**Background**
Machine shops want to load small turned parts without fencing off the machine. They need a six-axis collaborative robot arm with a two-finger gripper, bolted upright on the cell's bench beside the operator. We expect to build 500 a year.

**Goals**
- Carry 6 kg at the tool face, gripper included, over a working radius of at least 850 mm.
- Turn every axis at 180°/s. The elbow needs at least ±140°, the other axes ±360°.
- Return to a point within ±0.05 mm.
- Grip round bars of 8 to 12 mm with 140 N a jaw and 10 mm of travel a jaw.
- Hold the load if power fails, and stop on contact with a person, to ISO 10218-1 and ISO/TS 15066.
- Show the arm's state by a light that is visible all round.

**Constraints**
- Arm and gripper together weigh at most 25 kg, so that two people can place them easily.
- The bench has four M8 threads on a 160 mm circle and two 8 mm dowels on the same circle, opposite each other and midway between threads.
- The tool face follows ISO 9409-1-50-4-M6, so that customers can fit other tools.
- The cabinet supplies 48 V DC, a 24 V auxiliary pair, two stop lines and a data bus to the arm, and 24 V, 2 A with RS-485 for a gripper.
- The arm meets IP54 against coolant mist. The joints' wiring stays inside it.
- Parts and assembly cost at most €9,000, without the cabinet.
- We are a mid-sized robot builder with assembly, electrical test and general machining. Regional suppliers offer sheet metal, welding, plastics and rubber moulding, forging, foundry work, extrusion, grinding, coating and circuit boards. Drive components come from catalogues.

The designer's answer:

## Reach without a heavy wrist

1. **The load cases come first.** At 850 mm, 6 kg asks 6 × 9.81 × 0.85 = 50 N m of the shoulder before the arm's own weight. The worst cases are the arm held level at full reach, and a power failure in that pose. The base axis is upright, so it carries no static torque.

2. **Three parallel axes and an offset wrist.** The upper arm is 425 mm between axes and the forearm 390 mm. With one wrist step of 132 mm the working radius is 947 mm. A wrist with three crossing axes would be easier to compute, but usually needs shafts or belts through the forearm. The offset wrist takes three identical direct joints.

3. **The forearm passes beside the upper arm.** Their axes lie 165 mm apart. Between the Ø128 and Ø99 collars this leaves 165 − 64 − 49.5 = 51.5 mm, so the elbow can fold to ±165°. The controller ends the fold up to 6° early, where the wrist would meet the arm.

## Six joints from two sizes

4. **Two joint modules, three of each.** Six tailored joints would save some mass, but each part would be made 500 times a year. Sharing raises most joint parts to 1,500, which pays for casting dies and cap moulds and serves the cost limit. Large housings are Ø128, wrist housings Ø94.

5. **Strain wave gears.** A planetary gearhead with 3 arcminutes of play would lose 850 × tan 0.05° = 0.74 mm at the tool, far beyond ±0.05 mm. Strain wave gears have almost no play and leave a hollow centre. Each joint reads its motor and its output separately. At 19 bits, one step is 2π × 947 / 524,288 = 0.011 mm at full radius. The difference between the encoders, with motor current, also reveals contact.

6. **Motors match the gears.** At an assumed gear efficiency of 0.8:

| Joint | Lasting torque | Rated | Motor speed at 180°/s |
|---|---|---|---|
| Base, elbow | 1.8 × 101 × 0.8 = 145 N m | 140 N m | 3,030 of 3,100 rpm |
| Shoulder | 1.8 × 120 × 0.8 = 173 N m | 170 N m | 3,600 of 3,700 rpm |
| Wrists | 0.5 × 101 × 0.8 = 40 N m | 34 N m | 3,030 of 3,100 rpm |

With 6 kg at the finger tips, wrist 1 sees 6 × 9.81 × 0.357 = 21 N m, and the elbow 6 × 9.81 × 0.747 = 44 N m, before their links' own weight.

## The shoulder needs more gear in the same housing

7. **A size 32 cup gear.** The tool face can lie 0.987 m from the shoulder axis: 6 × 9.81 × 0.987 = 58 N m. The arm adds about 89 N m, an estimate to be tested. Together that is 147 N m, above the 140 N m of the size 25 gear in the other large joints. A hat-type size 32 is Ø142 and would not enter a Ø128 housing. The cup type is Ø110 and does. A slim 100 × 116 × 8 mm crossed roller bearing fits round its Ø81 cup.

8. **Brakes act on the motor shafts.** The shoulder's gives 2.5 × 120 = 300 N m. With the load at the finger tips the joint needs 89 + 6 × 9.81 × 1.172 = 158 N m, so it holds 1.9 times the worst load.

## Light links that stay stiff

9. **Cast housings.** A large housing milled from solid starts as a block of about 149 × 140 × 128 mm, or 7.2 kg, and most of it becomes chips. High-pressure dies cost too much at this volume, and the curved hollow needs a sand core. We gravity cast A356 with 4 mm walls (3 mm at the wrist) and machine only the fits, faces, cap seams and threads.

10. **Turned arm tubes.** The 6061-T6 upper arm is Ø111 with a 3 mm wall. Its section modulus is 26,800 mm³, so the 300 N m at which the shoulder's brake slips gives 11 MPa. Stiffness and room for leads set its size. The forearm is Ø86 with a 2 mm wall, 1.5 mm at its thinnest.

11. **Spigots with radial screws.** Axial flange bolts would need a lip outside the arm, as no driver reaches them from inside once the arm is closed. Here a socket slides over a spigot with at least 0.02 mm of play, and countersunk screws draw it tight. Twelve M4 at 3 N m give about 3,750 N each: 12 × 3,750 × 0.15 × 0.054 = 365 N m by friction, above the shoulder brake's 300. But the tolerances allow 0.09 mm of play, and closing it takes some of that force; the rest has to be worked out. A rubber band covers the screws and an O-ring seals the mouth.

## Leads through turning joints

12. **A slow tube inside the motor shaft.** A steel cable tube turns with the output, clear of the fast shaft. Its lined bore is 19 mm in large joints and 9 mm in wrists. Leads are gripped on both sides of each joint, so twisting doesn't reach the plugs.

13. **Gripper leads run outside for now.** The tool socket gives 24 V, 1 A, while the 30 W gripper motor needs 30 / 24 = 1.25 A. Two Ø6 leads under four straps bring the cabinet's supply and data. The price is limited slack.

## Holding a small bar on centre

14. **One pinion drives two racks.** This keeps the jaws central with one motor; two separate drives would cost more. At 2.5 N m and 5.4 mm pitch radius, each rack gets 2,500 / (2 × 5.4) = 231 N. Guide friction may take 91 N before the grip falls below 140 N. The 120° vees seat bars from about Ø5.4 to Ø14.8.

## Making

- **Gravity cast A356, then machined:** foot, joint housings, elbow bend. They need core openings, 2 mm cast radii and machining stock.
- **Turned aluminium:** arm tubes, motor housings, front plates, tool flange and gripper shells in 6061; output flanges in 7075.
- **Turned or milled steel:** motor shafts, pinion, jaws and fingers in 42CrMo4; shoulder clamp ring and cup hub in C45; cable tubes in 304.
- **Moulded:** PC-ABS caps with 1° of draft, PC light ring.
- **Cut:** 5052 foot cover and lead bridges; EPDM bands.
- **Bought:** gears, bearings, motors, brakes, encoders, seals, gripper gearmotor, connectors and fasteners.

## Assembly and service

1. Bond stators and rotors, press on the bearings and close each motor.
2. Fit motor and gear from the output side. Tighten the gear screws in steps while turning the shaft, so that the gear centres the motor. At the shoulder the bare cup goes in for this, and comes out again until the output flange is fitted.
3. Fit seals and output flange, then brake, encoder and drive board from the rear. In the large joints, screw the motor's cores into the board's terminal.
4. Build up from the foot, plugging in the harness at each joint.
5. Add tool flange, gaskets, caps and bands, then gripper and outer leads.
6. For service, a cap bares its drive board. The gripper comes off its adapter with four screws and two plugs.

## Check against the brief

- **6 kg payload:** not shown yet. With the load in the fingers the shoulder takes 158 of 170 N m, but the arm's 89 N m is estimated and the gear's efficiency assumed; below 158 / (1.8 × 120) = 0.73 the motor falls short. Weighed parts and the gear's data must settle both before release. Peak torque leaves 92 N m for speeding up, so acceleration falls with load and reach.
- **Radius:** met, 947 mm.
- **180°/s:** within rated motor speed on all axes, but with only 2 to 3% to spare. About 1 V lost in the leads would use that up, so the loss must be calculated. Near people, the speed cap below comes first.
- **Travel:** the joints themselves allow at least ±159° at the elbow and ±360° on the other axes. **Missed in the cell:** the shoulder axis lies 175 mm above the bench, so the 425 mm upper arm can't swing through below, and the gripper's outer leads lack slack for full turns. Each cell needs closer limits. To free the other axes, the gripper's supply and data must move inside the arm; whether their cores fit the wrists' 9 mm bore has to be worked out. Question to the buyer: may the shoulder turn less than ±360° on a bench?
- **±0.05 mm:** to be tested.
- **Bars and jaw travel:** met, Ø5.4 to Ø14.8 and 10 mm.
- **140 N grip:** to be tested; friction is uncertain. With little of it, the motor's peak of 3.4 N m could pinch a finger with 3,400 / (2 × 5.4) = 315 N, above the 140 N of ISO/TS 15066. So the controller closes the jaws slowly and with at most 1 N m, or 1,000 / (2 × 5.4) = 93 N, and lets them grip fully only once the motor's encoder shows the bar's width; tests must show that no fingertip passes for a bar. As a fingertip can be just as thick, the gripper also needs a guard or a second sign of the bar.
- **Holding without power:** met by calculation for the arm, with brakes worth 300 N m at the shoulder, 252 N m at the elbow and 50 N m at each wrist joint. The gripper motor's brake is to be tested.
- **Contact safety and both standards:** to be tested. At 180°/s and full radius the tool moves at π × 0.947 = 3.0 m/s, and 6 kg then carries 27 J, far more than ISO/TS 15066 allows. The arm can't see people, so the controller always caps the speed at a value from contact tests, unless a safety scanner in the cell finds nobody within reach; cycles get longer.
- **Status light:** a complete ring round the foot, lit through twelve light pipes; its brightness is to be tested.
- **25 kg:** budget 22.5 kg; a piece-by-piece estimate gives about 24 kg. To be weighed.
- **Bench and tool faces:** met. The foot has four 9 mm holes for M8 and, midway, two 8 mm dowel holes on 160 mm; the tool face has four M6 on 50 mm, a Ø63 spigot and a Ø31.5 recess.
- **Supplies:** met. The base socket takes 48 V, the 24 V pair, both stop lines and the bus; the outer leads take RS-485 and 24 V, where the gripper motor needs 1.25 of 2 A. The shoulder motor's 14.5 A would leave little margin on a 15 A plug, which could overheat in the closed housing. The next size is taller, and a plug's leads already pass close under the cap. So in all large joints the motor's three cores are screwed into a 24 A terminal, which the shoulder loads to 14.5 / 24 = 60%. It takes 10 × 15 mm of the board.
- **IP54:** seals on every arm joint; to be tested. The gripper's sleeve is open, so mist reaches its board and motor; these need sealing.
- **Joint wiring inside:** met, with leads of at most Ø3 in the lined bores.
- **500 a year:** the chosen processes suit it; assembly hours are still to be planned.
- **€9,000:** not costed; suppliers' prices must be totalled first. Shared modules, castings and the single gripper motor serve it.

The gripper's inner leads aren't in the model that follows yet, and I won't release it until they are settled.

design.py (build123d, millimetres) builds the pieces and their assembly, and ends with product, the parts list, where each made piece names the folder of its shop programs. Its other words: bodies: what moves as one, the first standing still; joins: how the copies of a body hold; joints: a tree, each at 0 in the pose drawn; stops: copies that meet at the end of a range; couples: gears, screws, belts and cables; cables: drawn only; order: each copy with the way it comes from, and how far; show: about six seconds of the product at work; stands: false if it is held, hung or bolted down; mounted: what a wall, door or bench holds; yearly: how many are made in a year; spec: the ratings, loads, sizes and flows of such a product; drives: what moves each axis; tools: tool points with their payload; unit: two parts of one bought reducer or screw; tolerances: datums, sizes and fits that matter, by piece. Part 1 of 4:

FILE: design.py
import functools
import math
from types import SimpleNamespace as Sizes

from build123d import *


# ---- Axes and pose ----
UPPER_ARM, FOREARM = 425, 390
BASE_TURN, ELBOW_TURN, WRIST_TURNS = 180, 46, (-44, 90, 95)

# ---- Standard sizes ----
PITCH = {2: 0.4, 2.5: 0.45, 3: 0.5, 4: 0.7, 6: 1, 8: 1, 20: 1.5, 120: 1}
CLEARANCE = {2.5: 2.9, 3: 3.4, 4: 4.5, 6: 6.6, 8: 9}
CAP_HEAD = {2.5: 4.5, 3: 5.5, 4: 7, 6: 10}  # ISO 4762
SUNK_HEAD = {3: 6.72, 4: 8.96}  # ISO 10642
PLAY, FREE, BOND, FLAT_PLAY, SEAT_K5, LEAD_IN, CAST_R = 0.04, 0.3, 0.06, 0.12, 0.008, 0.5, 2
BAND_THICK, BAND_STRETCH, BAND_RIM, RUNNING_GAP, HEAD_SINK, BOARD = 1.5, 0.012, 1, 0.8, 0.25, 1.6
GASKET_GAP, GASKET_THICK, GASKET_FOOT, GASKET_RIB, GASKET_WIDE, CAP_WALL, CAP_WASHER, DRAFT = 1.5, 2, 1, 1.2, 3, 2.5, 0.5, 1

# Spigot joints between links: radial screws under a rubber band, clocked by a dowel, sealed by an O-ring in the socket's mouth
LARGE_JOINT = Sizes(outside=128, band=13, d=108, depth=11, bore=96, shoulder=7.5, screw=4, length=14, count=12, row=5.5, pin=3, pin_length=10, pin_r=58.5)
FOREARM_JOINT = Sizes(outside=99, band=13, d=86, depth=11, bore=75, shoulder=7.5, screw=4, length=10, count=10, row=5.5, pin=2, pin_length=8, pin_r=45.8)
WRIST_JOINT = Sizes(outside=94, band=10, d=80, depth=8.5, bore=70, shoulder=6, screw=3, length=10, count=8, row=4.5, pin=2, pin_length=8, pin_r=43)
SPIGOT_PLAY, SPIGOT_SHORT, JOINT_CORD, JOINT_GROOVE = 0.02, 0.3, 1, (0.72, 1.4)  # a close fit, so that the screws draw the socket tight onto the spigot

# ---- Joint modules. Z is the joint's axis, the output faces -Z, and the branch leaves along +X. ----
LARGE = Sizes(
    name="Large", joint=LARGE_JOINT, r=64, wall=4, out=100, branch=65, top=67, dome=35,
    seam=[(32, 32), (40.5, 44), (44, 57), (45.5, 75)], seam_lean=0.08, seam_blend=25,
    cap_screw=3, cap_r=52, cap_angles=(90, 180, 270), cap_pillar=70,
    land=112, seal=(120, 5), inner_seal=(26, 34), web=7, web_pocket=93,
    gear=25, gear_d=110, race_circle=102, race_split=90, race_wide=17, spline_d=85, spline_circle=77, spline_z=-80, spline_wide=10,
    cup_d=63, brim=3, gear_screw=4, gear_count=12, race_screw=35, spline_screw=25, gear_pin=(3, 20), gear_pin_angle=60, cam_pocket=40, clip=(27.6, 1.5, 3.4),
    plate=3, plate_screw=6, flange=4, collar=11, can_d=91, stator_d=85, stator_bore=54, stack=24, winding=4, rotor_bore=34,
    bearings=("6806", "6806"), journal=30, bearing_d=42, rear_d=42, rear_wide=7, preload=140, waves=5, spring_thick=0.5, shaft_seal=(40, 5), shaft_bore=25, nose_bore=23, tube_d=22, tube_bore=20,
    brake_d=70, brake_high=16, brake_r=30, brake_screw=20, small_screw=3,
    pillar_r=39, pillars=(22, 8), code_d=(54, 42), code_bearing=32, lead_r=38.5, lead_hole=5.5, board_d=94, board_flat=40,
    power_d=2, bus_d=3, motor_d=2, lanes=dict(bus=-3, minus=0.6, plus=3.4), grommet=13, post_r=39, tie_z=17, motor_plug="terminal", motor_drop=(-42, 14), brake_rise=49, head_socket=(-10, 38),
    sockets=dict(tube_power=(0, 28), branch_power=(25, -11), tube_bus=(0, -22), branch_bus=(24, 9), motor=(-29, 14), brake=(-11.5, -35), code=(-10, 42)),
    grams=dict(stator=400, rotor=130, brake=330), motor=1.8, rpm=3100, brake=2.5, rated=140, peak=204)
WRIST = Sizes(
    name="Wrist", joint=WRIST_JOINT, r=47, wall=3, out=75, branch=57, top=62, dome=38,
    seam=[(22, 22), (32, 34), (39.5, 47), (49, 68)], seam_lean=0.42, seam_blend=15,
    cap_screw=2.5, cap_r=33, cap_angles=(0, 180), cap_pillar=60,
    land=82, seal=(88, 4), inner_seal=(16, 22), web=5, web_pocket=None,
    gear=17, gear_d=80, race_circle=74, race_split=64, race_wide=16, spline_d=60, spline_circle=54, spline_z=-61.5, spline_wide=6.5,
    cup_d=43, brim=2.5, gear_screw=3, gear_count=8, race_screw=30, spline_screw=20, gear_pin=(2, 16), gear_pin_angle=90, cam_pocket=28, clip=(18, 1.2, 2.5),
    plate=2.5, plate_screw=5, flange=3, collar=8, can_d=60, stator_d=54, stator_bore=33, stack=17, winding=3.5, rotor_bore=24,
    bearings=("6804", "6704"), journal=20, bearing_d=32, rear_d=27, rear_wide=4, preload=40, waves=3, spring_thick=0.4, shaft_seal=(28, 4), shaft_bore=15, nose_bore=13, tube_d=12, tube_bore=10,
    brake_d=42, brake_high=12, brake_r=18.5, brake_screw=16, small_screw=2.5,
    pillar_r=24.5, pillars=(17, 8), code_d=(38, 28), code_bearing=21, lead_r=23.5, lead_hole=4, board_d=76, board_flat=29.5,
    power_d=1.6, bus_d=2.5, motor_d=1.3, lanes=dict(bus=-2.3, minus=0.5, plus=2.8), grommet=10, post_r=33, tie_z=10, motor_plug="Micro-Fit", motor_drop=(-31, 11), brake_rise=39.2, head_socket=(0, 24.5),
    sockets=dict(tube_power=(0, 21), branch_power=(12.5, -6.5), tube_bus=(0, -19), branch_bus=(20.5, 6), motor=(-24.5, 0), brake=(-8.5, -27), code=(0, 34)),
    grams=dict(stator=135, rotor=45, brake=60), motor=0.5, rpm=3100, brake=0.5, rated=34, peak=54)
RATIO, BEARING_WIDE, PILOT, PILOT_PLAY, STUD, LEAD_ANGLE, FLAT_DEEP = 101, 7, 1.5, 0.02, 5, 155, 0.8
SPRING_GAP, SPRING_PRESS, BEARING_BOND, SEAL_PRESS, LAND_OVER, INNER_SEAL_WIDE, INNER_SEAL_DEEP = 1.5, 0.2, 0.03, 0.2, 1.7, 4, 3
HUB_BACK, CLIP_PLAY, RELIEF, PLATE_SCREW_ANGLES, SPLINES, SPLINE_PLAY = 5, 0.1, 0.5, (0, 180), 12, 0.1
CODE_WIDE, HEAD_WIDE, RIDE, CODE_SCREW, CODE_SCREW_ANGLES, TUBE_PLAY, TUBE_COLLAR = 3, 4, 0.3, (2, 3), (180, 270), 0.03, 3
BRIDGE_RISE, BRIDGE_THICK, BRIDGE_WIDE, BRIDGE_ANGLES, BOARD_SCREW_ANGLES = 3, 1.5, 6.5, (45, 225), (135, 315)
SIGNAL_D, WIRE_D, BRAKE_LEAD_ANGLE, BEND_RATIO, LINER, TIE_WIDE, TIE_THICK = 2, 1.2, 252, 3.05, 0.5, 2.5, 1
PLUG_HIGH, PLUG_PITCH = {"XT30": 20, "Micro-Fit": 17.5, "GH": 7.3, "SH": 6.3}, {"XT30": 5, "terminal": 5, "Micro-Fit": 3}  # mated, above the board
TERMINAL, TERMINAL_MOUTH = (10, 15, 14), 6  # the large motors' screw terminal, and how high above the board the cores enter it

for s in (LARGE, WRIST):  # the stack of each module, from its output to its board
    s.front_z = -s.out + s.joint.band + BAND_RIM + RUNNING_GAP
    s.land_z = s.front_z + s.seal[1] + LAND_OVER
    s.waist_z = s.front_z + s.seal[1] + 2.5
    s.nose_z = s.spline_z - INNER_SEAL_DEEP + RUNNING_GAP
    s.clip_z = s.spline_z + 1 + HUB_BACK
    s.inner_z = s.spline_z + s.spline_wide
    s.outer_z = s.inner_z + PILOT
    s.brim_z = s.outer_z + s.race_wide
    s.plate_z = s.brim_z + s.brim
    s.flange_z = s.plate_z + s.plate
    s.seat_z = s.flange_z + s.flange
    s.collar_z = s.seat_z + s.collar
    s.front_bearing_z = s.flange_z + PILOT - BEARING_WIDE
    s.stack_z = s.flange_z + PILOT + 1.5 + s.winding
    s.rear_bearing_z = s.stack_z + s.stack + s.winding + 1
    s.spring_z = s.rear_bearing_z + s.rear_wide + SPRING_GAP
    s.rear_z = s.spring_z + 1
    s.head_z = s.rear_z + s.pillars[0]
    s.code_z = s.head_z - 1 - CODE_WIDE
    s.output_code_z = s.code_z + CODE_WIDE + HEAD_WIDE + 2 * RIDE
    s.board_z = s.head_z + BOARD + s.pillars[1]
    s.tube_end = s.board_z + BOARD + 1
    s.bridge_z = s.board_z + BOARD + BRIDGE_RISE
    s.boss_z = s.collar_z + s.cap_pillar
    s.drop_x = s.post_r + s.small_screw / 2 + 1 + s.bus_d / 2

# ---- The shoulder is a large joint with a stronger gear, of size 32. Only the cup type of that size goes into the housing:
#      its circular spline stands still on the front plate, its cup drives the output, and a slim bearing lies round the cup. ----
SHOULDER = Sizes(**vars(LARGE) | dict(name="Shoulder", gear=32, cup_d=81, spline_wide=14, spline_screw=30, land=104, seal=(112, 5), rpm=3700, rated=170, peak=250))
SHOULDER_RATIO, CUP_LONG, CUP_WALL, CUP_ROOM, CUP_BOSS, CUP_CIRCLE, CUP_SCREW, CUP_GAP, CAM_WIDE = 120, 42, 0.6, 85, (32, 52, 3), 43, (6, 16), 1.5, 13
CUP_WEB, CUP_WEB_D, CUP_PILOT, SLIM_BEARING, SLIM_PILOT, CLAMP_GAP, CLAMP_LIP, CLAMP_CIRCLE, CLAMP_SCREW = 6, 92, 4, (100, 116, 8), 3, 0.3, 3, 94, (3, 16)
LOCK_THREAD, LOCK_LONG, LOCK_RELIEF, LOCK_SLOTS, LOCK_SLOT = 120, 6.2, 2, 6, (6, 1.5)
CUP_Z = SHOULDER.plate_z - CUP_LONG
TEETH_Z = SHOULDER.plate_z - SHOULDER.spline_wide
CLAMP_Z = SHOULDER.land_z + SLIM_BEARING[2]
SHOULDER.waist_z = CLAMP_Z + 3

# ---- Foot ----
FOOT_D, FOOT_RIM, FOOT_CONE, FOOT_HIGH, LIGHT_HIGH = 180, 13, 47, 70, 5
FOOT_BOLT_CIRCLE, FOOT_BOLT_POCKET, FOOT_BOLT_SEAT, FOOT_DOWEL, EARTH_POCKET, FOOT_SHOULDER = 160, 18, 14.5, 8, 15, 113  # the bolts' pockets take ISO 7089 washers, and their floors run out onto the cone
FOOT_ROOM, FOOT_NECK, FOOT_NECK_TOP, FOOT_LEDGE, FOOT_LEDGE_TOP, EARTH_ANGLE, EARTH_SEAT = 122, 114, 62, 66, 82, 180, 12
COVER_D, COVER_THICK, COVER_RECESS, COVER_CIRCLE, COVER_SCREW_COUNT = 146, 2, 4.5, 138, 6
O_RING, O_CORD, O_GROOVE = 126, 2, (2.7, 1.5)
INLET_ANGLE, INLET_Z, INLET_R, INLET_SPOT, INLET_LONG = 155, 22, 73, 32, 14  # the spot face takes a 23 mm socket spanner
LIGHT_BOARD_D, LIGHT_BOARD_BORE, LIGHT_BOARD_Z, LIGHT_CIRCLE, LIGHT_SOCKET = 92, 44, 74.5, 74, (-29, 0)
LIGHT_COUNT, LIGHT_HOLE, LIGHT_PIPE, LIGHT_PIN, LIGHT_PLAY = 12, 3, 8, 16, 0.2
FOOT_POST, FOOT_POST_STUD, FOOT_POST_ANGLE, FOOT_TIE_Z = 45, 8, 135, 36

# ---- Tubes and elbow ----
UPPER_D, UPPER_BORE, UPPER_COLLAR, UPPER_CONE = 111, 105, 27, 38
UPPER_LONG = UPPER_ARM - 2 * LARGE.branch
BEND_SIDE, BEND_RISE, BEND_WALL = 65, 74, 3
FORE_D, FORE_BORE, FORE_COLLARS, FORE_CONES = 86, 82, (21, 16), (35, 25)
FORE_LONG = FOREARM - BEND_RISE - WRIST.branch
STRAP_WIDE, STRAP_THICK, LEAD_D = 11, 1.5, 6
STRAPS = dict(upper=(54, 92), lower=(45, 37), higher=(211, -77), wrist=(-89, 150))  # place along the link, angle of the leads

# ---- Tool flange: ISO 9409-1-50-4-M6 ----
TOOL_FACE, TOOL_SPIGOT, TOOL_SPIGOT_LONG, TOOL_RECESS, TOOL_RECESS_DEEP, TOOL_CIRCLE, TOOL_PIN = -110, 63, 6.5, 31.5, 6.2, 50, 6
TOOL_FLOOR, TOOL_ROOM, TOOL_ROOM_TOP, TOOL_WELL, TOOL_WELL_Z, TOOL_THREAD = -99, 82, -78, 36, -101.8, 8
TOOL_PORT_Z, TOOL_PORTS, TOOL_PORT_R, TOOL_PORT_LONG = -94.5, (88, 112), 45.5, 11
PORT_SPOT = 15  # here and on the gripper's adapter, the ports' spot faces take a 10 mm socket spanner
TOOL_BOARD_D, TOOL_BOARD_FLAT, TOOL_BOARD_CIRCLE, TOOL_BOARD_ANGLES, TOOL_PILLAR, TOOL_BRIDGE_RISE = 62, 22, 2 * WRIST.pillar_r, (22.5, 202.5, 292.5), WRIST.pillars[1], 12
TOOL_SOCKETS = dict(bus=(-14, 2), port=(4, 15), button=(-9, 13.5))

# ---- Gripper, along the same Z as the tool flange; the jaws move along X ----
ADAPTER_D, ADAPTER_TOP, ADAPTER_END, ADAPTER_PLATE, ADAPTER_BORE = 93, -104, -146, 6, 73
ADAPTER_ROOM, ADAPTER_ROOM_END, ADAPTER_HOLE, ADAPTER_REGISTER = 87, -129, 36, 3
ADAPTER_PORT_Z, ADAPTER_PORTS, ADAPTER_PORT_R = -136, (139, 161), 45
GRIP_BOARD_D, GRIP_BOARD_FLAT, GRIP_BOARD_CIRCLE, GRIP_BOARD_ANGLES, GRIP_PILLAR = 68, 28, 56, (0, 180, 270), 90
GRIP_SOCKETS = dict(power=(-16, -16), bus=(-20, -6), motor=(1, 0), code=(-9, 14), sensor=(11, 17))
SLEEVE_D, SLEEVE_END, SLEEVE_RIM, SLEEVE_FLOOR, SLEEVE_BORE, SLEEVE_WALL, SLEEVE_LAND, SLEEVE_PILOT = 90, -251, 11, 13, 70, 2.5, 4, 3
FLUTE_D, FLUTE_R, FLUTE_ANGLES = 20, 40, (62, 118, 242, 298)
CLIP_ANGLE, CLIP_Z, CLIP_SIZE = 45, -177, (6, 5, 4)
BODY_D, BODY_END, JAW_COVER, GROOVE_WIDE, GROOVE_DEEP, GROOVE_LONG = 70, -288, 3, 8, 3, 28
BODY_BOSS, BOSS_PLAY, BODY_TOP, BODY_RECESS, BODY_CIRCLE, SENSOR_WINDOW, BODY_ANGLES, COVER_SCREWS = 48, 0.12, -233, 35, 57, 5, (30, 150, 210, 330), (12, 21)
MOTOR_D, MOTOR_LONG, MOTOR_CIRCLE, MOTOR_PILOT, MOTOR_SHAFT, MOTOR_PLATE, MOTOR_PLATE_CIRCLE = 32, 78, 26, 16, 15, 4, 41.5
COUPLING_D, COUPLING_LONG, COUPLING_HUB, GRIP_BEARING, SHAFT_D, SHAFT_FLAT = 20, 25, 8, (19, 6), 6, 0.5
MODULE, TEETH, BACKLASH, RACK_BACK, RACK_PLAY, RACK_ENDS, RACK_GAPS, JAW_HIGH, JAW_STROKE, JAW_PLAY = 0.6, 18, 0.08, 13, 0.1, (-20, 20), 9, 10, 5, 0.02
JAW_WIDE, JAW_HEAD, JAW_FOOT, FOOT_WIDE, FINGER_KEY, FINGER_SCREWS, CUTTER_R, ROOT_R = 9, (13.5, 25.5), 4, 6, 1.5, (17, 22.7), 3, 2.2
FINGER_GAP, FINGER_THICK, FINGER_WIDE, FINGER_BASE, FINGER_REACH, FINGER_TIP, FINGER_NOTCH = 12, 7, 8, 9, 28, -332, (5, 4)  # the notch: its place above the tip, and its width
FINGER_VEE, VEE_ANGLE = 7.4, 120
JAW_Z = BODY_END + JAW_COVER
GRIP_BEARING_Z = JAW_Z + JAW_HIGH + 1.5
COUPLING_Z = GRIP_BEARING_Z + 2 * GRIP_BEARING[1] + 0.5
MOTOR_Z = BODY_TOP + MOTOR_PLATE
PITCH_R = MODULE * TEETH / 2
GRIP_BOARD_Z = SLEEVE_END + SLEEVE_FLOOR + GRIP_PILLAR
TOOL_BOARD_TOP = TOOL_FLOOR + TOOL_PILLAR + BOARD

LOW, HIGH = (Align.CENTER, Align.CENTER, Align.MIN), (Align.CENTER, Align.CENTER, Align.MAX)
X, Y, Z = Vector(1, 0, 0), Vector(0, 1, 0), Vector(0, 0, 1)
FLIP = Rot(180, 0, 0)


# ======== Features that many pieces share ========

def turned(profile):
    """A half section revolved about Z. A corner is (r, z), or (r, z, k): k rounds it, -k chamfers it."""
    with BuildPart() as part:
        with BuildSketch(Plane.XZ) as half:
            Polygon(*[corner[:2] for corner in profile], align=None)
            for r, z, k in (corner for corner in profile if len(corner) == 3):
                (fillet if k > 0 else chamfer)(half.vertices().sort_by_distance((r, z, 0))[0], abs(k))
        revolve(axis=Axis.Z)
    return part.part


def rounded(outline):
    """A flat outline whose corners (x, y, r) are rounded."""
    with BuildSketch() as sketch:
        Polygon(*[corner[:2] for corner in outline], align=None)
        for x, y, r in (corner for corner in outline if corner[2]):
            fillet(sketch.vertices().sort_by_distance((x, y, 0))[0], r)
    return sketch.sketch


def ring(bore, outside, z, high):
    return turned([(bore / 2, z), (outside / 2, z), (outside / 2, z + high), (bore / 2, z + high)])


def polar(r, angle, z=0):
    return Vector(r * math.cos(math.radians(angle)), r * math.sin(math.radians(angle)), z)


def spaced(count, start=0.5):
    return [360 / count * (k + start) for k in range(count)]


def axial(r, angles, z, facing=1):
    """Places on a bolt circle; the Z of each points out of the face."""
    return [Location(Plane(polar(r, a, z), x_dir=polar(1, a), z_dir=Z * facing)) for a in angles]


def radial(r, angles, z):
    return [Location(Plane(polar(r, a, z), x_dir=Z, z_dir=polar(1, a))) for a in angles]


def holes(kind, places, d, depth, through=False, sink=0, flat=False, lead=3):
    """A set of like holes. kind: drill, tap, ream or spot (a spot face); sink: the countersink's diameter; flat: drilled to a flat bottom; lead: pitches drilled beyond the thread."""
    core = {"tap": d - PITCH.get(d, 0), "ream": d - 0.1}.get(kind, d)
    drilled = depth + (0 if through else {"tap": lead * PITCH.get(d, 0), "ream": 0.7}.get(kind, 0))
    return Sizes(kind=kind, places=places, d=d, depth=depth, through=through, sink=sink, flat=flat, core=core, drilled=drilled)


def sink_holes(sets):
    """Cuts sets of holes into the part that is being built."""
    for h in sets:
        mouth = [(h.sink / 2 + 0.1, 0.1), (h.d / 2, (h.d - h.sink) / 2)] if h.sink else [(h.d / 2, 0.1)]
        core = [(h.core / 2, -h.depth), (h.core / 2, -h.drilled)] if h.drilled > h.depth else []
        with Locations(*h.places):
            add(turned([(0, 0.1), *mouth, (h.d / 2, -h.depth), *core, (0, -h.drilled)]), mode=Mode.SUBTRACT)


def seat_r(j):
    return j.outside / 2 - BAND_THICK


def spigot(j, long=None, stock=0):
    """The male half of a spigot joint; its shoulder lies at z = 0."""
    long = long or j.depth - SPIGOT_SHORT
    r = (j.d - SPIGOT_PLAY) / 2 + stock
    root = [(r + CAST_R + 0.5, 0), (r + CAST_R + 0.5, stock), (r, stock, CAST_R)] if stock else [(r, 0)]
    return turned([(j.bore / 2, 0), *root, (r, long + stock, -LEAD_IN), (j.bore / 2, long + stock)])


def spigot_holes(j, at):
    threads = [at * p for p in radial(j.d / 2, spaced(j.count), j.row)]
    return [holes("tap", threads, j.screw, (j.d - j.bore) / 2 + 0.3, through=True), holes("ream", [at * Pos(j.pin_r, 0, 0)], j.pin, j.pin_length / 2 + 0.5)]


def socket_holes(j, at):
    seats = [at * p for p in radial(seat_r(j), spaced(j.count), j.row)]
    return [holes("drill", seats, CLEARANCE[j.screw], seat_r(j) - j.d / 2 + 0.3, through=True, sink=round(SUNK_HEAD[j.screw] + 2 * HEAD_SINK, 2)),
            holes("drill", [at * Pos(j.pin_r, 0, 0) * FLIP], j.pin + 0.2, j.pin_length / 2 + 0.5)]


def socket_mouth(j, z=0):
    """The room for the O-ring, which it squeezes by a quarter on the spigot."""
    r, floor = j.d / 2 + JOINT_GROOVE[0], z + JOINT_GROOVE[1]
    return [(j.d / 2, floor), (r, floor), (r, z, -0.3)]


def joint_seal(j):
    """Stretched onto its spigot."""
    return Torus(j.d / 2 + (JOINT_GROOVE[0] - SPIGOT_PLAY / 2) / 2, JOINT_CORD / 2)


def band_bore(j):
    return round(2 * seat_r(j) * (1 - BAND_STRETCH), 1)


def band(j):
    """The rubber band over a joint's screws: it is cut under the size of its seat, and lies between the next link and a rim or collar."""
    return ring(band_bore(j), j.outside, 0, j.band)  # drawn as cut; stretched on, it stands about 0.6 proud


# ======== Joint module: housing, cap and gasket ========

def seam_line(s, lift=0):
    """The cap's seam from the side, as (x, z): level on the far side, then through a blend and over the branch. lift: so far off the housing."""
    reach, ends = s.seam_blend * math.tan(math.radians(22.5)), [(1, 1), (s.seam_lean, 1)]
    with BuildLine():
        climb = Spline(*s.seam, tangents=ends)
    points = [Vector(p) + Z.cross(climb.tangent_at(Vector(p))) * lift for p in s.seam]
    slope = polar(reach, 45) + polar(lift, 135)
    with BuildLine() as seam:
        Line((-1.5 * s.r, lift), (-reach, lift))
        RadiusArc((-reach, lift), slope, lift - s.seam_blend)
        Line(slope, points[0])
        Spline(*points, tangents=ends)
    return seam.wire()


def over_seam(s, lift=0):
    """All that lies on the cap's side of the seam."""
    far, seam = 1.5 * s.r, seam_line(s, lift)
    end = seam.vertices().sort_by(Axis.Y)[-1]
    with BuildPart() as part:
        with BuildSketch(Plane.XZ):
            with BuildLine():
                add(seam)
                Polyline((end.X, end.Y), (end.X, far + 10), (-far, far + 10), (-far, lift))
            make_face()
        extrude(amount=far, both=True)
    return part.part


def knee(s, r, front_z):
    """A barrel of radius r that sweeps into its branch, up to the level of the branch's axis."""
    with BuildPart() as part:
        with BuildSketch(Plane.XY):
            Circle(r)
            split(bisect_by=Plane.YZ, keep=Keep.BOTTOM)
        extrude(amount=-s.branch)
        with BuildSketch(Plane.XZ):
            with BuildLine():
                Polyline((0, -s.branch), (0, 0), (s.branch, 0))
                RadiusArc((s.branch, 0), (0, -s.branch), -s.branch)
            make_face()
        extrude(amount=r, both=True)
        with BuildSketch(Plane.XY.offset(-s.branch)):
            Circle(r)
            split(bisect_by=Plane.YZ, keep=Keep.TOP)
        revolve(axis=Axis((s.branch, 0, -s.branch), Y), revolution_arc=90)
        with Locations((0, 0, front_z)):
            Cylinder(r, -front_z - s.branch, align=LOW)
    return part.part


def hood(s, r):
    """The upper half of the branch, rounded off over the barrel."""
    with BuildPart() as part:
        with BuildSketch(Plane.YZ):
            Circle(r)
            split(bisect_by=Plane.XZ, keep=Keep.BOTTOM)
        extrude(amount=s.branch)
        with BuildSketch(Plane.YZ):
            with BuildLine():
                Polyline((r, 0), (0, 0), (0, r))
                RadiusArc((0, r), (r, 0), r)
            make_face()
        revolve(axis=Axis.Z, revolution_arc=180)
    return part.part


def branch_frame(s):
    return Location(Plane((s.branch, 0, 0), x_dir=Z, z_dir=X))


@functools.cache
def housing_skin(s_name, stock=0):
    s = MODULES[s_name]
    with BuildPart() as part:
        add(hood(s, s.r))
        add(over_seam(s, stock), mode=Mode.SUBTRACT)
        add(knee(s, s.r, s.front_z - stock))
        with Locations(branch_frame(s)):
            if stock:
                Cylinder(s.r, stock, align=LOW)
            add(spigot(s.joint, stock=stock))
    return part.part


def gear_relief(s):
    """The cored waist of the gear's bore, between the seal's shoulder and the land that centres the outer race."""
    inner, outer, low, high = s.gear_d / 2 - 3, s.r - s.wall - 0.5, s.waist_z, s.brim_z - 4
    return turned([(inner, low), (outer, low, CAST_R), (outer, high - (outer - s.gear_d / 2), CAST_R), (inner, high + 3)])


@functools.cache
def housing_room(s_name, stock=0):
    """The hollow of the housing: the gear's bore, the collar's bore, the room round the motor, and the way into the branch."""
    s = MODULES[s_name]
    floor = Plane.XY.offset(s.collar_z + 1)
    with BuildPart() as part:
        add(knee(s, s.r - s.wall, s.front_z))
        add(hood(s, s.r - s.wall))
        split(bisect_by=Plane.YZ.offset(s.branch - s.joint.shoulder), keep=Keep.BOTTOM)
        split(bisect_by=floor, keep=Keep.TOP)
        fillet(part.faces().sort_by(Axis.X)[-1].edges() + part.faces().sort_by(Axis.Z)[0].edges(), CAST_R)
        with Locations(branch_frame(s)):
            Cylinder(s.joint.bore / 2, s.joint.shoulder + CAST_R + 1, align=HIGH)
        split(bisect_by=floor, keep=Keep.TOP)
        with Locations(branch_frame(s)):
            Cylinder(s.joint.bore / 2, stock + s.joint.depth, align=LOW)
        bore, collar = s.gear_d / 2 - stock, s.can_d / 2 + 0.5 - stock
        corner = (bore, s.seat_z - stock, CAST_R) if stock else (bore, s.seat_z)
        add(gear_relief(s))
        add(turned([(0, s.front_z - stock), (bore, s.front_z - stock), corner, (collar, s.seat_z - stock), (collar, s.collar_z + 1), (0, s.collar_z + 1)]))
    return part.part


def housing_holes(s):
    return dict(front=[holes("tap", axial(s.race_circle / 2, spaced(s.gear_count), s.seat_z, -1), s.gear_screw, s.collar + 1, through=True),
                       holes("ream", axial(s.race_circle / 2, [s.gear_pin_angle], s.seat_z, -1), s.gear_pin[0], s.gear_pin[1] / 4)],
                rear=[holes("spot", axial(s.cap_r, s.cap_angles, s.collar_z + 1), 8, 1), holes("tap", axial(s.cap_r, s.cap_angles, s.collar_z), s.cap_screw, STUD + 1)],
                branch=spigot_holes(s.joint, branch_frame(s)))


def seal_mouth(s):
    seal_r, seal_z = s.seal[0] / 2, s.front_z + s.seal[1]
    return [(seal_r + LEAD_IN, s.front_z), (seal_r, s.front_z + LEAD_IN), (seal_r, seal_z), (s.land / 2 + 1, seal_z), (s.land / 2 + 1, seal_z + 3)]


def housing(s, bores):
    with BuildPart() as part:
        add(housing_skin(s.name))
        add(housing_room(s.name), mode=Mode.SUBTRACT)
        add(turned([(0, s.front_z), *bores, (0, bores[-1][1])]), mode=Mode.SUBTRACT)
        sink_holes(sum(housing_holes(s).values(), []))
    return part.part


def dome(s, inset=0):
    r, top = s.r - inset, s.top - inset
    return turned([(0, -1), (r, -1), (r - (top + 1) * math.tan(math.radians(DRAFT)), top, s.dome - inset), (0, top)])


def cap_washer_d(s):
    return 2 * s.cap_screw


def cap_bosses(s):
    """Screw bosses under the dome, and ribs whose tips centre the cap in the housing."""
    tip = s.r - s.wall - 0.3
    with BuildPart() as part:
        with BuildSketch(Plane.XY.offset(s.boss_z)):
            with Locations(*[polar(s.cap_r, a) for a in s.cap_angles]):
                Circle(cap_washer_d(s) / 2 + 1.6)
        extrude(amount=s.top - s.boss_z, taper=-DRAFT)
        for start, outer, high in ((-3, tip, 3 + GASKET_THICK + 0.3), (GASKET_THICK + 0.3, s.r, s.top - s.dome + 20)):
            with BuildSketch(Plane.XY.offset(start)):
                with Locations(*axial((tip - 2.5 + outer) / 2, (115, 155, 205, 245), 0)):
                    Rectangle(outer - tip + 2.5, 1.2 if start < 0 else 1.28)
            extrude(amount=high, taper=-DRAFT / 2)
        add(turned([(0, -4), (s.r - CAP_WALL / 2, -4), *[(s.r - CAP_WALL / 2 - (s.top + 1) * math.tan(math.radians(DRAFT)), s.top - CAP_WALL / 2, s.dome - CAP_WALL / 2)], (0, s.top - CAP_WALL / 2)]), mode=Mode.INTERSECT)
    return part.part


def cap_screw_wells(s):
    well, seat = cap_washer_d(s) / 2 + 0.15, s.boss_z + CAP_WALL
    with BuildPart() as part:
        with Locations(*axial(s.cap_r, s.cap_angles, 0)):
            add(turned([(0, s.boss_z), (CLEARANCE[s.cap_screw] / 2, s.boss_z), (CLEARANCE[s.cap_screw] / 2 + 0.05, seat), (well, seat), (well + (s.top - seat) * math.tan(math.radians(DRAFT)), s.top), (0, s.top)]))
    return part.part


def cap(s):
    with BuildPart() as part:
        add(dome(s))
        add(dome(s, CAP_WALL), mode=Mode.SUBTRACT)
        add(over_seam(s, GASKET_GAP), mode=Mode.INTERSECT)
        add(cap_bosses(s))
        add(cap_screw_wells(s), mode=Mode.SUBTRACT)
    return part.part


def gasket(s):
    """A foot that is bonded to the housing, and a narrow rib that the cap squeezes by a quarter."""
    with BuildPart() as part:
        add(dome(s, 0.1))
        add(dome(s, GASKET_WIDE), mode=Mode.SUBTRACT)
        add(over_seam(s), mode=Mode.INTERSECT)
        add(over_seam(s, GASKET_THICK), mode=Mode.SUBTRACT)
        add(gasket_step(s), mode=Mode.SUBTRACT)
    return part.part


def gasket_step(s):
    with BuildPart() as part:
        add(dome(s, GASKET_RIB + 0.1))
        add(over_seam(s, GASKET_FOOT), mode=Mode.INTERSECT)
    return part.part


# ======== Joint module: turned pieces ========

def output_rim(s, edge=()):
    """From the socket's mouth round the band's seat and the rim to the end of the seal's land."""
    j, rim_z = s.joint, -s.out + s.joint.band
    return [*socket_mouth(j, -s.out), (seat_r(j), -s.out), (seat_r(j), rim_z), (j.outside / 2, rim_z, *edge), (j.outside / 2, rim_z + BAND_RIM, *edge), (s.land / 2, rim_z + BAND_RIM),
            (s.land / 2, s.land_z, -LEAD_IN)]


def inner_seal_seat(s):
    seal_r, seal_z = s.inner_seal[1] / 2, s.spline_z - INNER_SEAL_DEEP
    return [(seal_r, s.spline_z, -0.3), (seal_r, seal_z), (s.tube_d / 2, seal_z)]


def output_profile(s):
    j, floor, web_z = s.joint, -s.out + s.joint.depth, s.spline_z - s.web
    pocket = [(s.web_pocket / 2, web_z), (s.web_pocket / 2, floor)] if s.web_pocket else []
    return [(s.tube_d / 2, web_z, -0.3), *pocket, (j.d / 2, floor), *output_rim(s), (s.spline_d / 2, s.land_z, -0.3), (s.spline_d / 2, s.spline_z), *inner_seal_seat(s)]


def output_holes(s):
    return [holes("drill", axial(s.spline_circle / 2, spaced(s.gear_count), s.spline_z - s.web, -1), CLEARANCE[s.gear_screw], s.web, through=True), *socket_holes(s.joint, Pos(0, 0, -s.out))]


def output_flange(s):
    with BuildPart() as part:
        add(turned(output_profile(s)))
        sink_holes(output_holes(s))
    return part.part


def front_plate_profile(s):
    lip_z, back, outside = s.front_bearing_z - 2, s.flange_z + PILOT, (s.gear_d - PLAY) / 2
    nose, lip, boss = lip_z - s.shaft_seal[1], s.bearing_d / 2 - 2.5, s.bearing_d / 2 + 3
    lip, seat = min(lip, s.shaft_seal[0] / 2 - 1), (s.bearing_d + BEARING_BOND) / 2
    return [(s.shaft_seal[0] / 2, nose, -LEAD_IN), (boss, nose, -LEAD_IN), (boss, s.plate_z), (outside, s.plate_z), (outside, s.flange_z, -LEAD_IN), ((s.stator_d - PLAY) / 2, s.flange_z),
            ((s.stator_d - PLAY) / 2, back, -0.3), (seat, back, -0.3), (seat, s.front_bearing_z), (lip, s.front_bearing_z), (lip, lip_z), (s.shaft_seal[0] / 2, lip_z)]


def stack_holes(s, z, thick):
    """Through each ring of the gear's fixed side go the race screws, and the dowel that clocks the rings in the housing."""
    return [holes("drill", axial(s.race_circle / 2, spaced(s.gear_count), z, -1), CLEARANCE[s.gear_screw], thick, through=True),
            holes("drill", axial(s.race_circle / 2, [s.gear_pin_angle], z, -1), s.gear_pin[0] + 0.2, thick, through=True)]


def plate_screw_places(s, z):
    """Two countersunk screws keep the motor shut against its wave spring until the race screws clamp it."""
    return axial(s.race_circle / 2 - 1.5, PLATE_SCREW_ANGLES, z, -1)


def front_plate_holes(s):
    return [*stack_holes(s, s.plate_z, s.plate), holes("drill", plate_screw_places(s, s.plate_z), CLEARANCE[3], s.plate, through=True, sink=round(SUNK_HEAD[3] + 2 * HEAD_SINK, 2))]


def diaphragm_relief(s):
    """Inner and outer diameter of the recess in which the flexspline's diaphragm works."""
    return s.bearing_d + 8, s.race_split


def front_plate(s):
    with BuildPart() as part:
        add(turned(front_plate_profile(s)))
        add(ring(*diaphragm_relief(s), s.plate_z, RELIEF), mode=Mode.SUBTRACT)
        sink_holes(front_plate_holes(s))
    return part.part


def motor_housing_profile(s):
    outside, stop, seat = (s.gear_d - FREE) / 2, s.stack_z + s.stack, s.rear_d / 2
    return [(s.stator_d / 2, s.flange_z, -0.3), (outside, s.flange_z), (outside, s.seat_z, -LEAD_IN), (s.can_d / 2, s.seat_z), (s.can_d / 2, s.rear_z, -LEAD_IN), (seat - 2.5, s.rear_z),
            (seat - 2.5, s.spring_z), (seat, s.spring_z), (seat, s.rear_bearing_z, -0.3), (s.stator_d / 2 - 0.8, s.rear_bearing_z), (s.stator_d / 2 - 0.8, stop), (s.stator_d / 2, stop)]


def brake_angles():
    return spaced(3, 0.75)


def pillar_angles(s):
    """Four pillars carry encoder and board. The branch's leads are tied to a fifth, or to the cap's pillar where one stands there."""
    return spaced(4) + ([] if 0 in s.cap_angles else [0])


def motor_housing_holes(s):
    wall = s.rear_z - s.rear_bearing_z
    return dict(front=[*stack_holes(s, s.flange_z, s.flange), holes("tap", plate_screw_places(s, s.flange_z), 3, s.flange, through=True)],
                rear=[holes("tap", axial(s.brake_r, brake_angles(), s.rear_z) + axial(s.pillar_r, pillar_angles(s), s.rear_z), s.small_screw, wall, through=True),
                      holes("drill", axial(s.lead_r, [LEAD_ANGLE], s.rear_z), s.lead_hole, wall, through=True, sink=s.lead_hole + 0.8)])


def motor_housing(s):
    with BuildPart() as part:
        add(turned(motor_housing_profile(s)))
        sink_holes(sum(motor_housing_holes(s).values(), []))
    return part.part


def shaft_ends(s):
    """Where the two flatted ends of the motor shaft begin and end: for the wave generator, and for brake hub and encoder."""
    return (s.spline_z + 2, s.inner_z + 1 + HUB_BACK), (s.rear_z + 1, s.code_z + CODE_WIDE - 0.5)


def clip_groove(s):
    """Diameter, start and end of the groove for the wave generator's DIN 471 circlip."""
    return s.clip[0], s.clip_z - s.clip[1] - CLIP_PLAY, s.clip_z


def shaft_bore_end(s):
    """The shaft is drilled out from the rear as far as here; its nose keeps a smaller bore."""
    return shaft_ends(s)[0][0] + 2


def cam_seat(s):
    """Diameter of the seat that centres the wave generator; it is ground together with the journals."""
    return s.journal - 1 - PILOT_PLAY


def motor_shaft_profile(s):
    (step, cam), (hub, tail), (groove, near, far), pilot = *shaft_ends(s), clip_groove(s), cam_seat(s) / 2
    land, end, journal, shoulder, seat = s.inner_seal[0] / 2, (s.journal - 1 - PLAY) / 2, (s.journal + SEAT_K5) / 2, s.journal / 2 + 1, (s.rotor_bore - BOND) / 2
    front, stop, cone = s.front_bearing_z + BEARING_WIDE, s.stack_z + s.stack, (s.shaft_bore - s.nose_bore) / 2 * math.tan(math.radians(20))
    return [(s.nose_bore / 2, s.nose_z), (land, s.nose_z, -LEAD_IN), (land, step), (pilot, step, -0.3), (pilot, near), (groove / 2, near), (groove / 2, far), (pilot, far), (pilot, cam), (journal, cam, -0.3),
            (journal, front), (shoulder, front), (shoulder, front + 1.5), (seat + 1.5, front + 1.5), (seat + 1.5, s.stack_z), (seat, s.stack_z), (seat, stop, -0.3), (shoulder, stop),
            (shoulder, s.rear_bearing_z), (journal, s.rear_bearing_z), (journal, hub, -0.3), (end, hub), (end, tail, -0.3), (s.shaft_bore / 2, tail),
            (s.shaft_bore / 2, shaft_bore_end(s)), (s.nose_bore / 2, shaft_bore_end(s) - cone)]


def flats_apart(s):
    return s.journal - 1 - 2 * FLAT_DEEP


def motor_shaft(s):
    with BuildPart() as part:
        add(turned(motor_shaft_profile(s)))
        for z0, z1 in shaft_ends(s):
            with Locations(*[(side * ((flats_apart(s) - FLAT_PLAY) / 2 + 1), 0, z0) for side in (1, -1)]):
                Box(2, s.journal, z1 - z0, align=LOW, mode=Mode.SUBTRACT)
    return part.part


def cable_tube_profile(s):
    """Its collar is bonded to the output flange; its rear end lies in the encoder's ball bearing, and touches nothing that turns with the motor."""
    web_z, r, collar = s.spline_z - s.web, (s.tube_d - TUBE_PLAY) / 2, s.tube_d / 2 + TUBE_COLLAR
    return [(s.tube_bore / 2, web_z - 1.5), (collar, web_z - 1.5), (collar, web_z), (r, web_z), (r, s.tube_end, -0.3), (s.tube_bore / 2, s.tube_end)]


def cable_liner(s):
    """A flange at the front and a bead at the rear keep it in the tube."""
    r, start = s.tube_bore / 2, s.spline_z - s.web - 1.5
    return turned([(r - LINER, start - 1, 0.9), (r + 1, start - 1), (r + 1, start), (r, start), (r, s.tube_end), (r + 0.3, s.tube_end), (r - 0.1, s.tube_end + 0.9), (r - LINER, s.tube_end + 0.9)])


def drive_board(s):
    with BuildPart() as part:
        with BuildSketch():
            Circle(s.board_d / 2)
            Rectangle(2 * s.board_flat, s.board_d + 2, mode=Mode.INTERSECT)
            Circle(s.tube_d / 2 + 1, mode=Mode.SUBTRACT)
            with Locations(*axial(s.pillar_r, spaced(4), 0)):
                Circle(s.small_screw / 2 + 0.1, mode=Mode.SUBTRACT)
        extrude(amount=BOARD)
    return part.part


def bridge_outline(s):
    with BuildSketch() as outline:
        SlotCenterToCenter(2 * s.pillar_r, BRIDGE_WIDE)
        Circle(s.grommet / 2 + 3)
        fillet(outline.vertices().filter_by_position(Axis.X, -s.grommet, s.grommet), 3)
    return outline.sketch


def bridge_holes(s):
    return [(Vector(0, 0), s.grommet), *[(Vector(side * s.pillar_r, 0), CLEARANCE[s.small_screw]) for side in (1, -1)]]


def lead_bridge(s):
    """It holds the harness where it leaves the turning tube, so that the twist doesn't reach the plugs."""
    outline = bridge_outline(s)
    with BuildPart() as part:
        with BuildSketch():
            add(outline)
            for centre, d in bridge_holes(s):
                with Locations(centre):
                    Circle(d / 2, mode=Mode.SUBTRACT)
        extrude(amount=BRIDGE_THICK)
    return part.part


# ======== Joint module: bought units ========

def flatted_bore(s, z, high):
    with BuildPart() as part:
        with BuildSketch(Plane.XY.offset(z)):
            Circle((s.journal - 1) / 2)
            Rectangle(flats_apart(s), s.journal, mode=Mode.INTERSECT)
        extrude(amount=high)
    return part.part


def raceway(s, gap):
    r, z = s.race_split / 2 + gap, (s.inner_z + s.brim_z) / 2
    return [(r, z - 2), (r + 2, z), (r, z + 2)]


def outer_race(s):
    r = s.race_split / 2 + 0.04
    with BuildPart() as part:
        add(turned([(r, s.outer_z), *raceway(s, 0.04), (r, s.brim_z), (s.gear_d / 2, s.brim_z, -0.3), (s.gear_d / 2, s.outer_z, -0.3)]))
        sink_holes(stack_holes(s, s.outer_z, s.race_wide))
    return part.part


def inner_race_holes(s):
    return holes("tap", axial(s.spline_circle / 2, spaced(s.gear_count), s.inner_z, -1), s.gear_screw, 3 * s.gear_screw + 0.5, through=True)


def inner_race(s):
    """Its ground rim centres the circular spline, and through that the output flange."""
    r, bore, rim = s.race_split / 2, s.cup_d / 2 + 2, (s.spline_d - PLAY + PILOT_PLAY) / 2
    with BuildPart() as part:
        add(turned([(r, s.inner_z - PILOT), *raceway(s, 0), (r, s.brim_z - 1), (bore, s.brim_z - 1), (bore, s.inner_z), (rim, s.inner_z), (rim, s.inner_z - PILOT, -0.3)]))
        sink_holes([inner_race_holes(s)])
    return part.part


def flexspline(s):
    r = s.cup_d / 2
    with BuildPart() as part:
        add(turned([(r - 0.6, s.spline_z + 1), (r, s.spline_z + 1), (r, s.plate_z - 0.6), (s.race_split / 2, s.plate_z - 0.6), (s.race_split / 2, s.brim_z), (s.gear_d / 2, s.brim_z), (s.gear_d / 2, s.plate_z), (r - 0.6, s.plate_z)]))
        sink_holes(stack_holes(s, s.brim_z, s.brim))
    return part.part


def circular_spline(s):
    with BuildPart() as part:
        add(ring(s.cup_d + 0.2, s.spline_d - PLAY, s.spline_z, s.spline_wide))
        sink_holes([holes("drill", axial(s.spline_circle / 2, spaced(s.gear_count), s.spline_z, -1), CLEARANCE[s.gear_screw], s.spline_wide)])
    return part.part


def wave_generator(s):
    """Flats drive its hub; the shaft's shoulder and a circlip take the gear's thrust, one each way."""
    z0, z1, cam, r, pocket = s.spline_z + 1, s.inner_z + 1, shaft_ends(s)[0][1], s.cup_d / 2 - 0.7, s.cam_pocket / 2
    with BuildPart() as part:
        add(turned([(0, s.clip_z), (pocket, s.clip_z), (pocket, z0), (r, z0, -0.3), (r, z1, -0.3), (pocket + 2, z1), (s.journal / 2 + 2.5, cam), (0, cam)]))
        add(flatted_bore(s, z0, cam - z0), mode=Mode.SUBTRACT)
    return part.part


def circlip(s):
    bore, thick, wide = s.clip
    lugs = [polar(bore / 2 + 0.8 * wide, side * 14) for side in (1, -1)]
    with BuildPart() as part:
        with BuildSketch(Plane.XY.offset(s.clip_z - thick)):
            Circle(bore / 2 + wide)
            with Locations(*lugs):
                Circle(0.7 * wide)
                Circle(1, mode=Mode.SUBTRACT)
            Circle(bore / 2, mode=Mode.SUBTRACT)
            with Locations((bore / 2, 0)):
                Rectangle(4 * wide, 2, mode=Mode.SUBTRACT)
        extrude(amount=thick)
    return part.part


def stator(s):
    z0, z1, bore, r = s.stack_z, s.stack_z + s.stack, s.stator_bore / 2, (s.stator_d - BOND) / 2
    return turned([(bore, z0), (bore + 1.5, z0), (bore + 1.5, z0 - s.winding, 1.5), (r - 1.5, z0 - s.winding, 1.5), (r - 1.5, z0), (r, z0), (r, z1), (r - 1.5, z1),
                   (r - 1.5, z1 + s.winding, 1.5), (bore + 1.5, z1 + s.winding, 1.5), (bore + 1.5, z1), (bore, z1)])


def rotor(s, poles=16):
    with BuildPart() as part:
        add(ring(s.rotor_bore, s.stator_bore - 1, s.stack_z, s.stack))
        with Locations(*axial(s.stator_bore / 2 - 0.5, spaced(poles), s.stack_z)):
            Box(3, 1, s.stack, align=LOW, mode=Mode.SUBTRACT)
    return part.part

def bearing_rings(bore, outside, wide, balls=0.1):
    r = bore / 2 + 0.16 * (outside - bore)
    track = lambda gap: [(r + gap, 0), (r + gap, wide / 2 - 1 - gap), (r + gap + balls, wide / 2 - 1 - gap), (r + gap + balls, wide / 2 + 1 + gap), (r + gap, wide / 2 + 1 + gap), (r + gap, wide)]
    return turned([(bore / 2, 0), *track(0), (bore / 2, wide)]), turned([(outside / 2, 0), *track(0.04), (outside / 2, wide)])


def lip_seal(shaft, outside, z, wide):
    """A rubber-cased lip seal; those at the outputs have the thin section that reducers use."""
    r, o = shaft / 2, (outside + SEAL_PRESS) / 2
    return turned([(r + 0.6, z), (o, z), (o, z + wide), (o - 1, z + wide), (o - 1, z + 1), (r + 1.2, z + 1), (r + 0.9, z + wide - 1), (r - 0.15, z + wide - 1), (r - 0.15, z + wide - 1.8)])


def brake(s):
    """End plate, spacers, armature and coil body of a spring-applied brake, released. Its screws draw up against the spacers."""
    bore, places = s.journal + 5, axial(s.brake_r, brake_angles(), s.rear_z + s.brake_high)
    with BuildPart() as part:
        add(ring(bore, s.brake_d, s.rear_z, s.brake_high))
        with Locations((0, 0, s.rear_z + 2)):
            Cylinder(s.brake_d / 2, 2.7, align=LOW, mode=Mode.SUBTRACT)
        with Locations(*axial(s.brake_r, brake_angles(), s.rear_z + 2)):
            Cylinder(CLEARANCE[s.small_screw] / 2 + 0.7, 2.7, align=LOW)
        sink_holes([holes("drill", places, CLEARANCE[s.small_screw], s.brake_high), holes("spot", places, CAP_HEAD[s.small_screw] + 0.3, s.small_screw)])
    return part.part


def splines(s, play=0):
    with BuildSketch() as section:
        Circle(s.journal / 2 + 1 + play)
        with PolarLocations(s.journal / 2 + 1, SPLINES):
            Rectangle(2 + 2 * play, s.journal / 10 + play)
    return section.sketch


def brake_hub(s):
    """It sits on the shaft's flats, between the shoulder and the encoder's ring."""
    z, section = shaft_ends(s)[1][0], splines(s)
    with BuildPart() as part:
        with BuildSketch(Plane.XY.offset(z)):
            add(section)
        extrude(amount=s.code_z - 0.2 - z)
        add(flatted_bore(s, z, s.code_z - z), mode=Mode.SUBTRACT)
    return part.part


def brake_disc(s):
    """It floats on the hub's splines: the armature pushes it onto the end plate, so both its faces grip."""
    bore = splines(s, SPLINE_PLAY)
    with BuildPart() as part:
        with BuildSketch(Plane.XY.offset(s.rear_z + 2.25)):
            Circle(s.brake_r - CLEARANCE[s.small_screw] / 2 - 1.2)
            add(bore, mode=Mode.SUBTRACT)
        extrude(amount=2.2)
    return part.part


def code_screw_holes(s):
    """For the set screws of the motor's ring and of the output's."""
    return [holes("tap", radial(d / 2, angles, z + CODE_WIDE / 2), CODE_SCREW[0], (d - bore) / 2 + 0.2, through=True)
            for d, bore, z, angles in zip(s.code_d, (flats_apart(s), s.tube_d), (s.code_z, s.output_code_z), (CODE_SCREW_ANGLES[:1], CODE_SCREW_ANGLES))]


def code_screw_places(s, side):
    seat, h = ((flats_apart(s) - FLAT_PLAY) / 2, (s.tube_d - TUBE_PLAY) / 2)[side], code_screw_holes(s)[side]
    return [place * Pos(0, 0, seat + CODE_SCREW[1] - s.code_d[side] / 2) for place in h.places]


def motor_code_ring(s):
    """Its track lies at the rim, outside the output ring's, and its steel back screens the brake's field. A gauge sets its ride height."""
    with BuildPart() as part:
        add(ring(s.journal - 4, s.code_d[0], s.code_z, CODE_WIDE))
        add(flatted_bore(s, s.code_z, CODE_WIDE), mode=Mode.SUBTRACT)
        sink_holes(code_screw_holes(s)[:1])
    return part.part


def code_bearing(s):
    return [Pos(0, 0, s.code_z + CODE_WIDE + RIDE) * race for race in bearing_rings(s.tube_d + 3, s.code_bearing, HEAD_WIDE, 0.6)]


def output_code_ring(s):
    """Its hub runs in the head's sealed ball bearing, which sets its ride height and carries the cable tube."""
    race = code_bearing(s)[0]
    with BuildPart() as part:
        add(ring(s.tube_d, s.tube_d + 3, s.code_z + CODE_WIDE + RIDE, HEAD_WIDE + RIDE))
        add(race)
        add(ring(s.tube_d, s.code_d[1], s.output_code_z, CODE_WIDE))
        sink_holes(code_screw_holes(s)[1:])
    return part.part


def encoder_head(s):
    """It stands on the four pillars and reads a ring with each face; a steel screen lies between its two sides."""
    (x, y), race = s.head_socket, code_bearing(s)[1]
    with BuildPart() as part:
        with BuildSketch(Plane.XY.offset(s.head_z)):
            for angle in spaced(4)[:2]:
                SlotCenterToCenter(2 * s.pillar_r, 8, rotation=angle)
            with Locations((x, (y + 2.5) / 2)):
                Rectangle(11, y + 2.5)
            Circle(s.code_bearing / 2 + 1, mode=Mode.SUBTRACT)
            with Locations(*axial(s.pillar_r, spaced(4), 0)):
                Circle(s.small_screw / 2 + 0.1, mode=Mode.SUBTRACT)
        extrude(amount=BOARD)
        add(ring(s.code_bearing, s.code_d[0], s.code_z + CODE_WIDE + RIDE, HEAD_WIDE))
        add(race)
        with Locations((x, y, s.head_z + BOARD)):
            Box(9, 5, 3, align=LOW)
    return part.part


def motor_terminal(s):
    """Three screw clamps for the motor's cores, which enter from the board's flat; the screws are turned from the rear."""
    (x, y), top = s.sockets["motor"], s.board_z + BOARD
    with BuildPart() as part:
        with Locations((x, y, top)):
            Box(*TERMINAL, align=LOW)
        with Locations(*[(x, y + k * PLUG_PITCH[s.motor_plug], top + TERMINAL[2]) for k in (-1, 0, 1)]):
            Cylinder(1.8, 3, align=HIGH, mode=Mode.SUBTRACT)
    return part.part


def lead_tie(s):
    """A cable tie round a pillar and the three leads that leave by the branch, so that the next joint's twist doesn't reach their plugs."""
    flat, wide = s.small_screw / 2 + 1, (s.lanes["plus"] - s.lanes["bus"]) / 2 + (s.power_d + s.bus_d) / 4 + 0.2
    half = [(-flat, flat * math.tan(math.radians(30))), (0, flat / math.cos(math.radians(30))), (flat, wide), (flat + s.bus_d, wide)]
    with BuildSketch() as held:
        Polygon(*[(x, -y) for x, y in half], *half[::-1], align=None)
    with BuildPart() as part:
        with BuildSketch(Plane((s.post_r, 0, s.tie_z))):
            add(held.sketch)
            offset(amount=TIE_THICK)
            with Locations((flat + s.bus_d / 2, wide + 2)):
                Rectangle(3.5, 3.5)
            add(held.sketch, mode=Mode.SUBTRACT)
        extrude(amount=TIE_WIDE)
    return part.part


# ======== The shoulder's own pieces ========

def shoulder_mouth(crest=LOCK_THREAD / 2):
    """The housing's thread for the lock ring, its relief, and the seat of the slim bearing."""
    front, r, seat = SHOULDER.front_z, LOCK_THREAD / 2, SLIM_BEARING[1] / 2
    end = front + LOCK_LONG
    return [(r + 0.3, front), (crest, front + r + 0.3 - crest), (crest, end), (r + 0.1, end), (r + 0.1, end + LOCK_RELIEF), (seat, end + LOCK_RELIEF, -LEAD_IN), (seat, CLAMP_Z)]


def make_shoulder_housing():
    return housing(SHOULDER, shoulder_mouth())


def shoulder_flange_profile():
    s, pilot, top = SHOULDER, (SLIM_BEARING[0] - PILOT_PLAY) / 2, SHOULDER.land_z + SLIM_PILOT
    return [(CUP_BOSS[0] / 2, CUP_Z - CUP_WEB), (s.joint.d / 2, CUP_Z - CUP_WEB), *output_rim(s, edge=[-0.2]), (pilot, s.land_z), (pilot, top, -LEAD_IN), (CUP_ROOM / 2, top, -LEAD_IN), (CUP_ROOM / 2, CUP_Z),
            (CUP_BOSS[0] / 2, CUP_Z, -LEAD_IN)]


def cup_screw_places(z):
    return axial(CUP_CIRCLE / 2, spaced(SHOULDER.gear_count), z, -1)


def clamp_screw_places(z):
    return axial(CLAMP_CIRCLE / 2, spaced(SHOULDER.gear_count, 0), z, -1)


def shoulder_flange_holes():
    """The heads of the clamp screws lie under the socket's floor."""
    s, d, face = SHOULDER, CLAMP_SCREW[0], CUP_Z - CUP_WEB
    seat = -s.out + s.joint.depth + d + HEAD_SINK
    return dict(heads=holes("spot", clamp_screw_places(face), CAP_HEAD[d] + 0.5, seat - face), clamp=holes("drill", clamp_screw_places(seat), CLEARANCE[d], s.land_z + SLIM_PILOT - seat, through=True),
                cup=holes("drill", cup_screw_places(face), CLEARANCE[CUP_SCREW[0]], CUP_WEB, through=True))


def make_shoulder_output_flange():
    """Its web, to which the cup is screwed, stands into the hollow spigot of the base's housing."""
    s, face = SHOULDER, CUP_Z - CUP_WEB
    with BuildPart() as part:
        add(turned(shoulder_flange_profile()))
        add(ring(CUP_WEB_D, s.joint.d, face, -s.out + s.joint.depth - face), mode=Mode.SUBTRACT)
        sink_holes([*shoulder_flange_holes().values(), *socket_holes(s.joint, Pos(0, 0, -s.out))])
    return part.part


def cup_hub_profile():
    s, pilot, face, nose = SHOULDER, (CUP_BOSS[0] - PILOT_PLAY) / 2, CUP_Z + CUP_BOSS[2], CUP_Z - CUP_PILOT
    room, web_z = s.tube_d / 2 + TUBE_COLLAR + 0.5, s.spline_z - s.web
    return [(s.tube_d / 2, web_z, -0.3), (room, web_z), (room, nose), (pilot, nose, -LEAD_IN), (pilot, face), (CUP_BOSS[1] / 2, face, -0.3), (CUP_BOSS[1] / 2, s.spline_z, -0.3), *inner_seal_seat(s)]


def cup_hub_holes():
    face = CUP_Z + CUP_BOSS[2]
    return [holes("tap", cup_screw_places(face), CUP_SCREW[0], SHOULDER.spline_z - face, through=True)]


def make_shoulder_cup_hub():
    """It centres the cup on the output flange, takes the cup's screws, and carries the inner seal and the cable tube."""
    with BuildPart() as part:
        add(turned(cup_hub_profile()))
        sink_holes(cup_hub_holes())
    return part.part


def clamp_ring_profile():
    pilot, nose, back = (SLIM_BEARING[0] - BEARING_BOND) / 2, SHOULDER.land_z + SLIM_PILOT + CLAMP_GAP, CLAMP_Z + CLAMP_LIP
    return [(CUP_ROOM / 2, nose, -LEAD_IN), (pilot, nose, -LEAD_IN), (pilot, CLAMP_Z), (SHOULDER.land / 2, CLAMP_Z), (SHOULDER.land / 2, back), (CUP_ROOM / 2, back)]


def clamp_ring_holes():
    nose = SHOULDER.land_z + SLIM_PILOT + CLAMP_GAP
    return [holes("tap", clamp_screw_places(nose), CLAMP_SCREW[0], CLAMP_Z + CLAMP_LIP - nose, through=True)]


def make_shoulder_clamp_ring():
    """It draws the bearing's inner race against the output flange, and stays clear of the flange itself."""
    with BuildPart() as part:
        add(turned(clamp_ring_profile()))
        sink_holes(clamp_ring_holes())
    return part.part


def lock_ring_profile():
    s, r = SHOULDER, LOCK_THREAD / 2
    seal_r, seal_z = s.seal[0] / 2, s.front_z + s.seal[1]
    return [(seal_r, s.front_z, -LEAD_IN), (r, s.front_z, -0.7), (r, s.land_z, -0.7), (seal_r - 1, s.land_z), (seal_r - 1, seal_z), (seal_r, seal_z)]


def make_shoulder_lock_ring():
    """It clamps the bearing's outer race and carries the output seal; a face spanner takes it by the slots."""
    with BuildPart() as part:
        add(turned(lock_ring_profile()))
        with BuildSketch(Plane.XY.offset(SHOULDER.front_z)):
            with PolarLocations(LOCK_THREAD / 2, LOCK_SLOTS):
                Rectangle(2 * (LOCK_THREAD - SHOULDER.seal[0]), LOCK_SLOT[0])
        extrude(amount=LOCK_SLOT[1], mode=Mode.SUBTRACT)
    return part.part


def slim_bearing():
    return [Pos(0, 0, SHOULDER.land_z) * race for race in bearing_rings(*SLIM_BEARING, 0.6)]


def cup_flexspline():
    (bore, boss, thick), r, floor, rim = CUP_BOSS, SHOULDER.cup_d / 2, CUP_Z + CUP_GAP, SHOULDER.plate_z - 1
    with BuildPart() as part:
        add(turned([(bore / 2, CUP_Z), (boss / 2, CUP_Z), (boss / 2, floor), (r, floor, 1 + CUP_WALL), (r, rim), (r - CUP_WALL, rim), (r - CUP_WALL, floor + CUP_WALL, 1), (boss / 2, floor + CUP_WALL),
                    (boss / 2, CUP_Z + thick), (bore / 2, CUP_Z + thick)]))
        sink_holes([holes("drill", cup_screw_places(CUP_Z), CLEARANCE[CUP_SCREW[0]], thick, through=True)])
    return part.part


def cup_circular_spline():
    """The housing's bore centres it. It is ordered with the holes of the large joints' stack."""
    s = SHOULDER
    with BuildPart() as part:
        add(turned([(s.cup_d / 2 + 0.1, TEETH_Z, -LEAD_IN), ((s.gear_d - PILOT_PLAY) / 2, TEETH_Z, -0.3), ((s.gear_d - PILOT_PLAY) / 2, s.plate_z, -LEAD_IN), (s.cup_d / 2 + 0.1, s.plate_z)]))
        sink_holes(stack_holes(s, TEETH_Z, s.spline_wide))
    return part.part
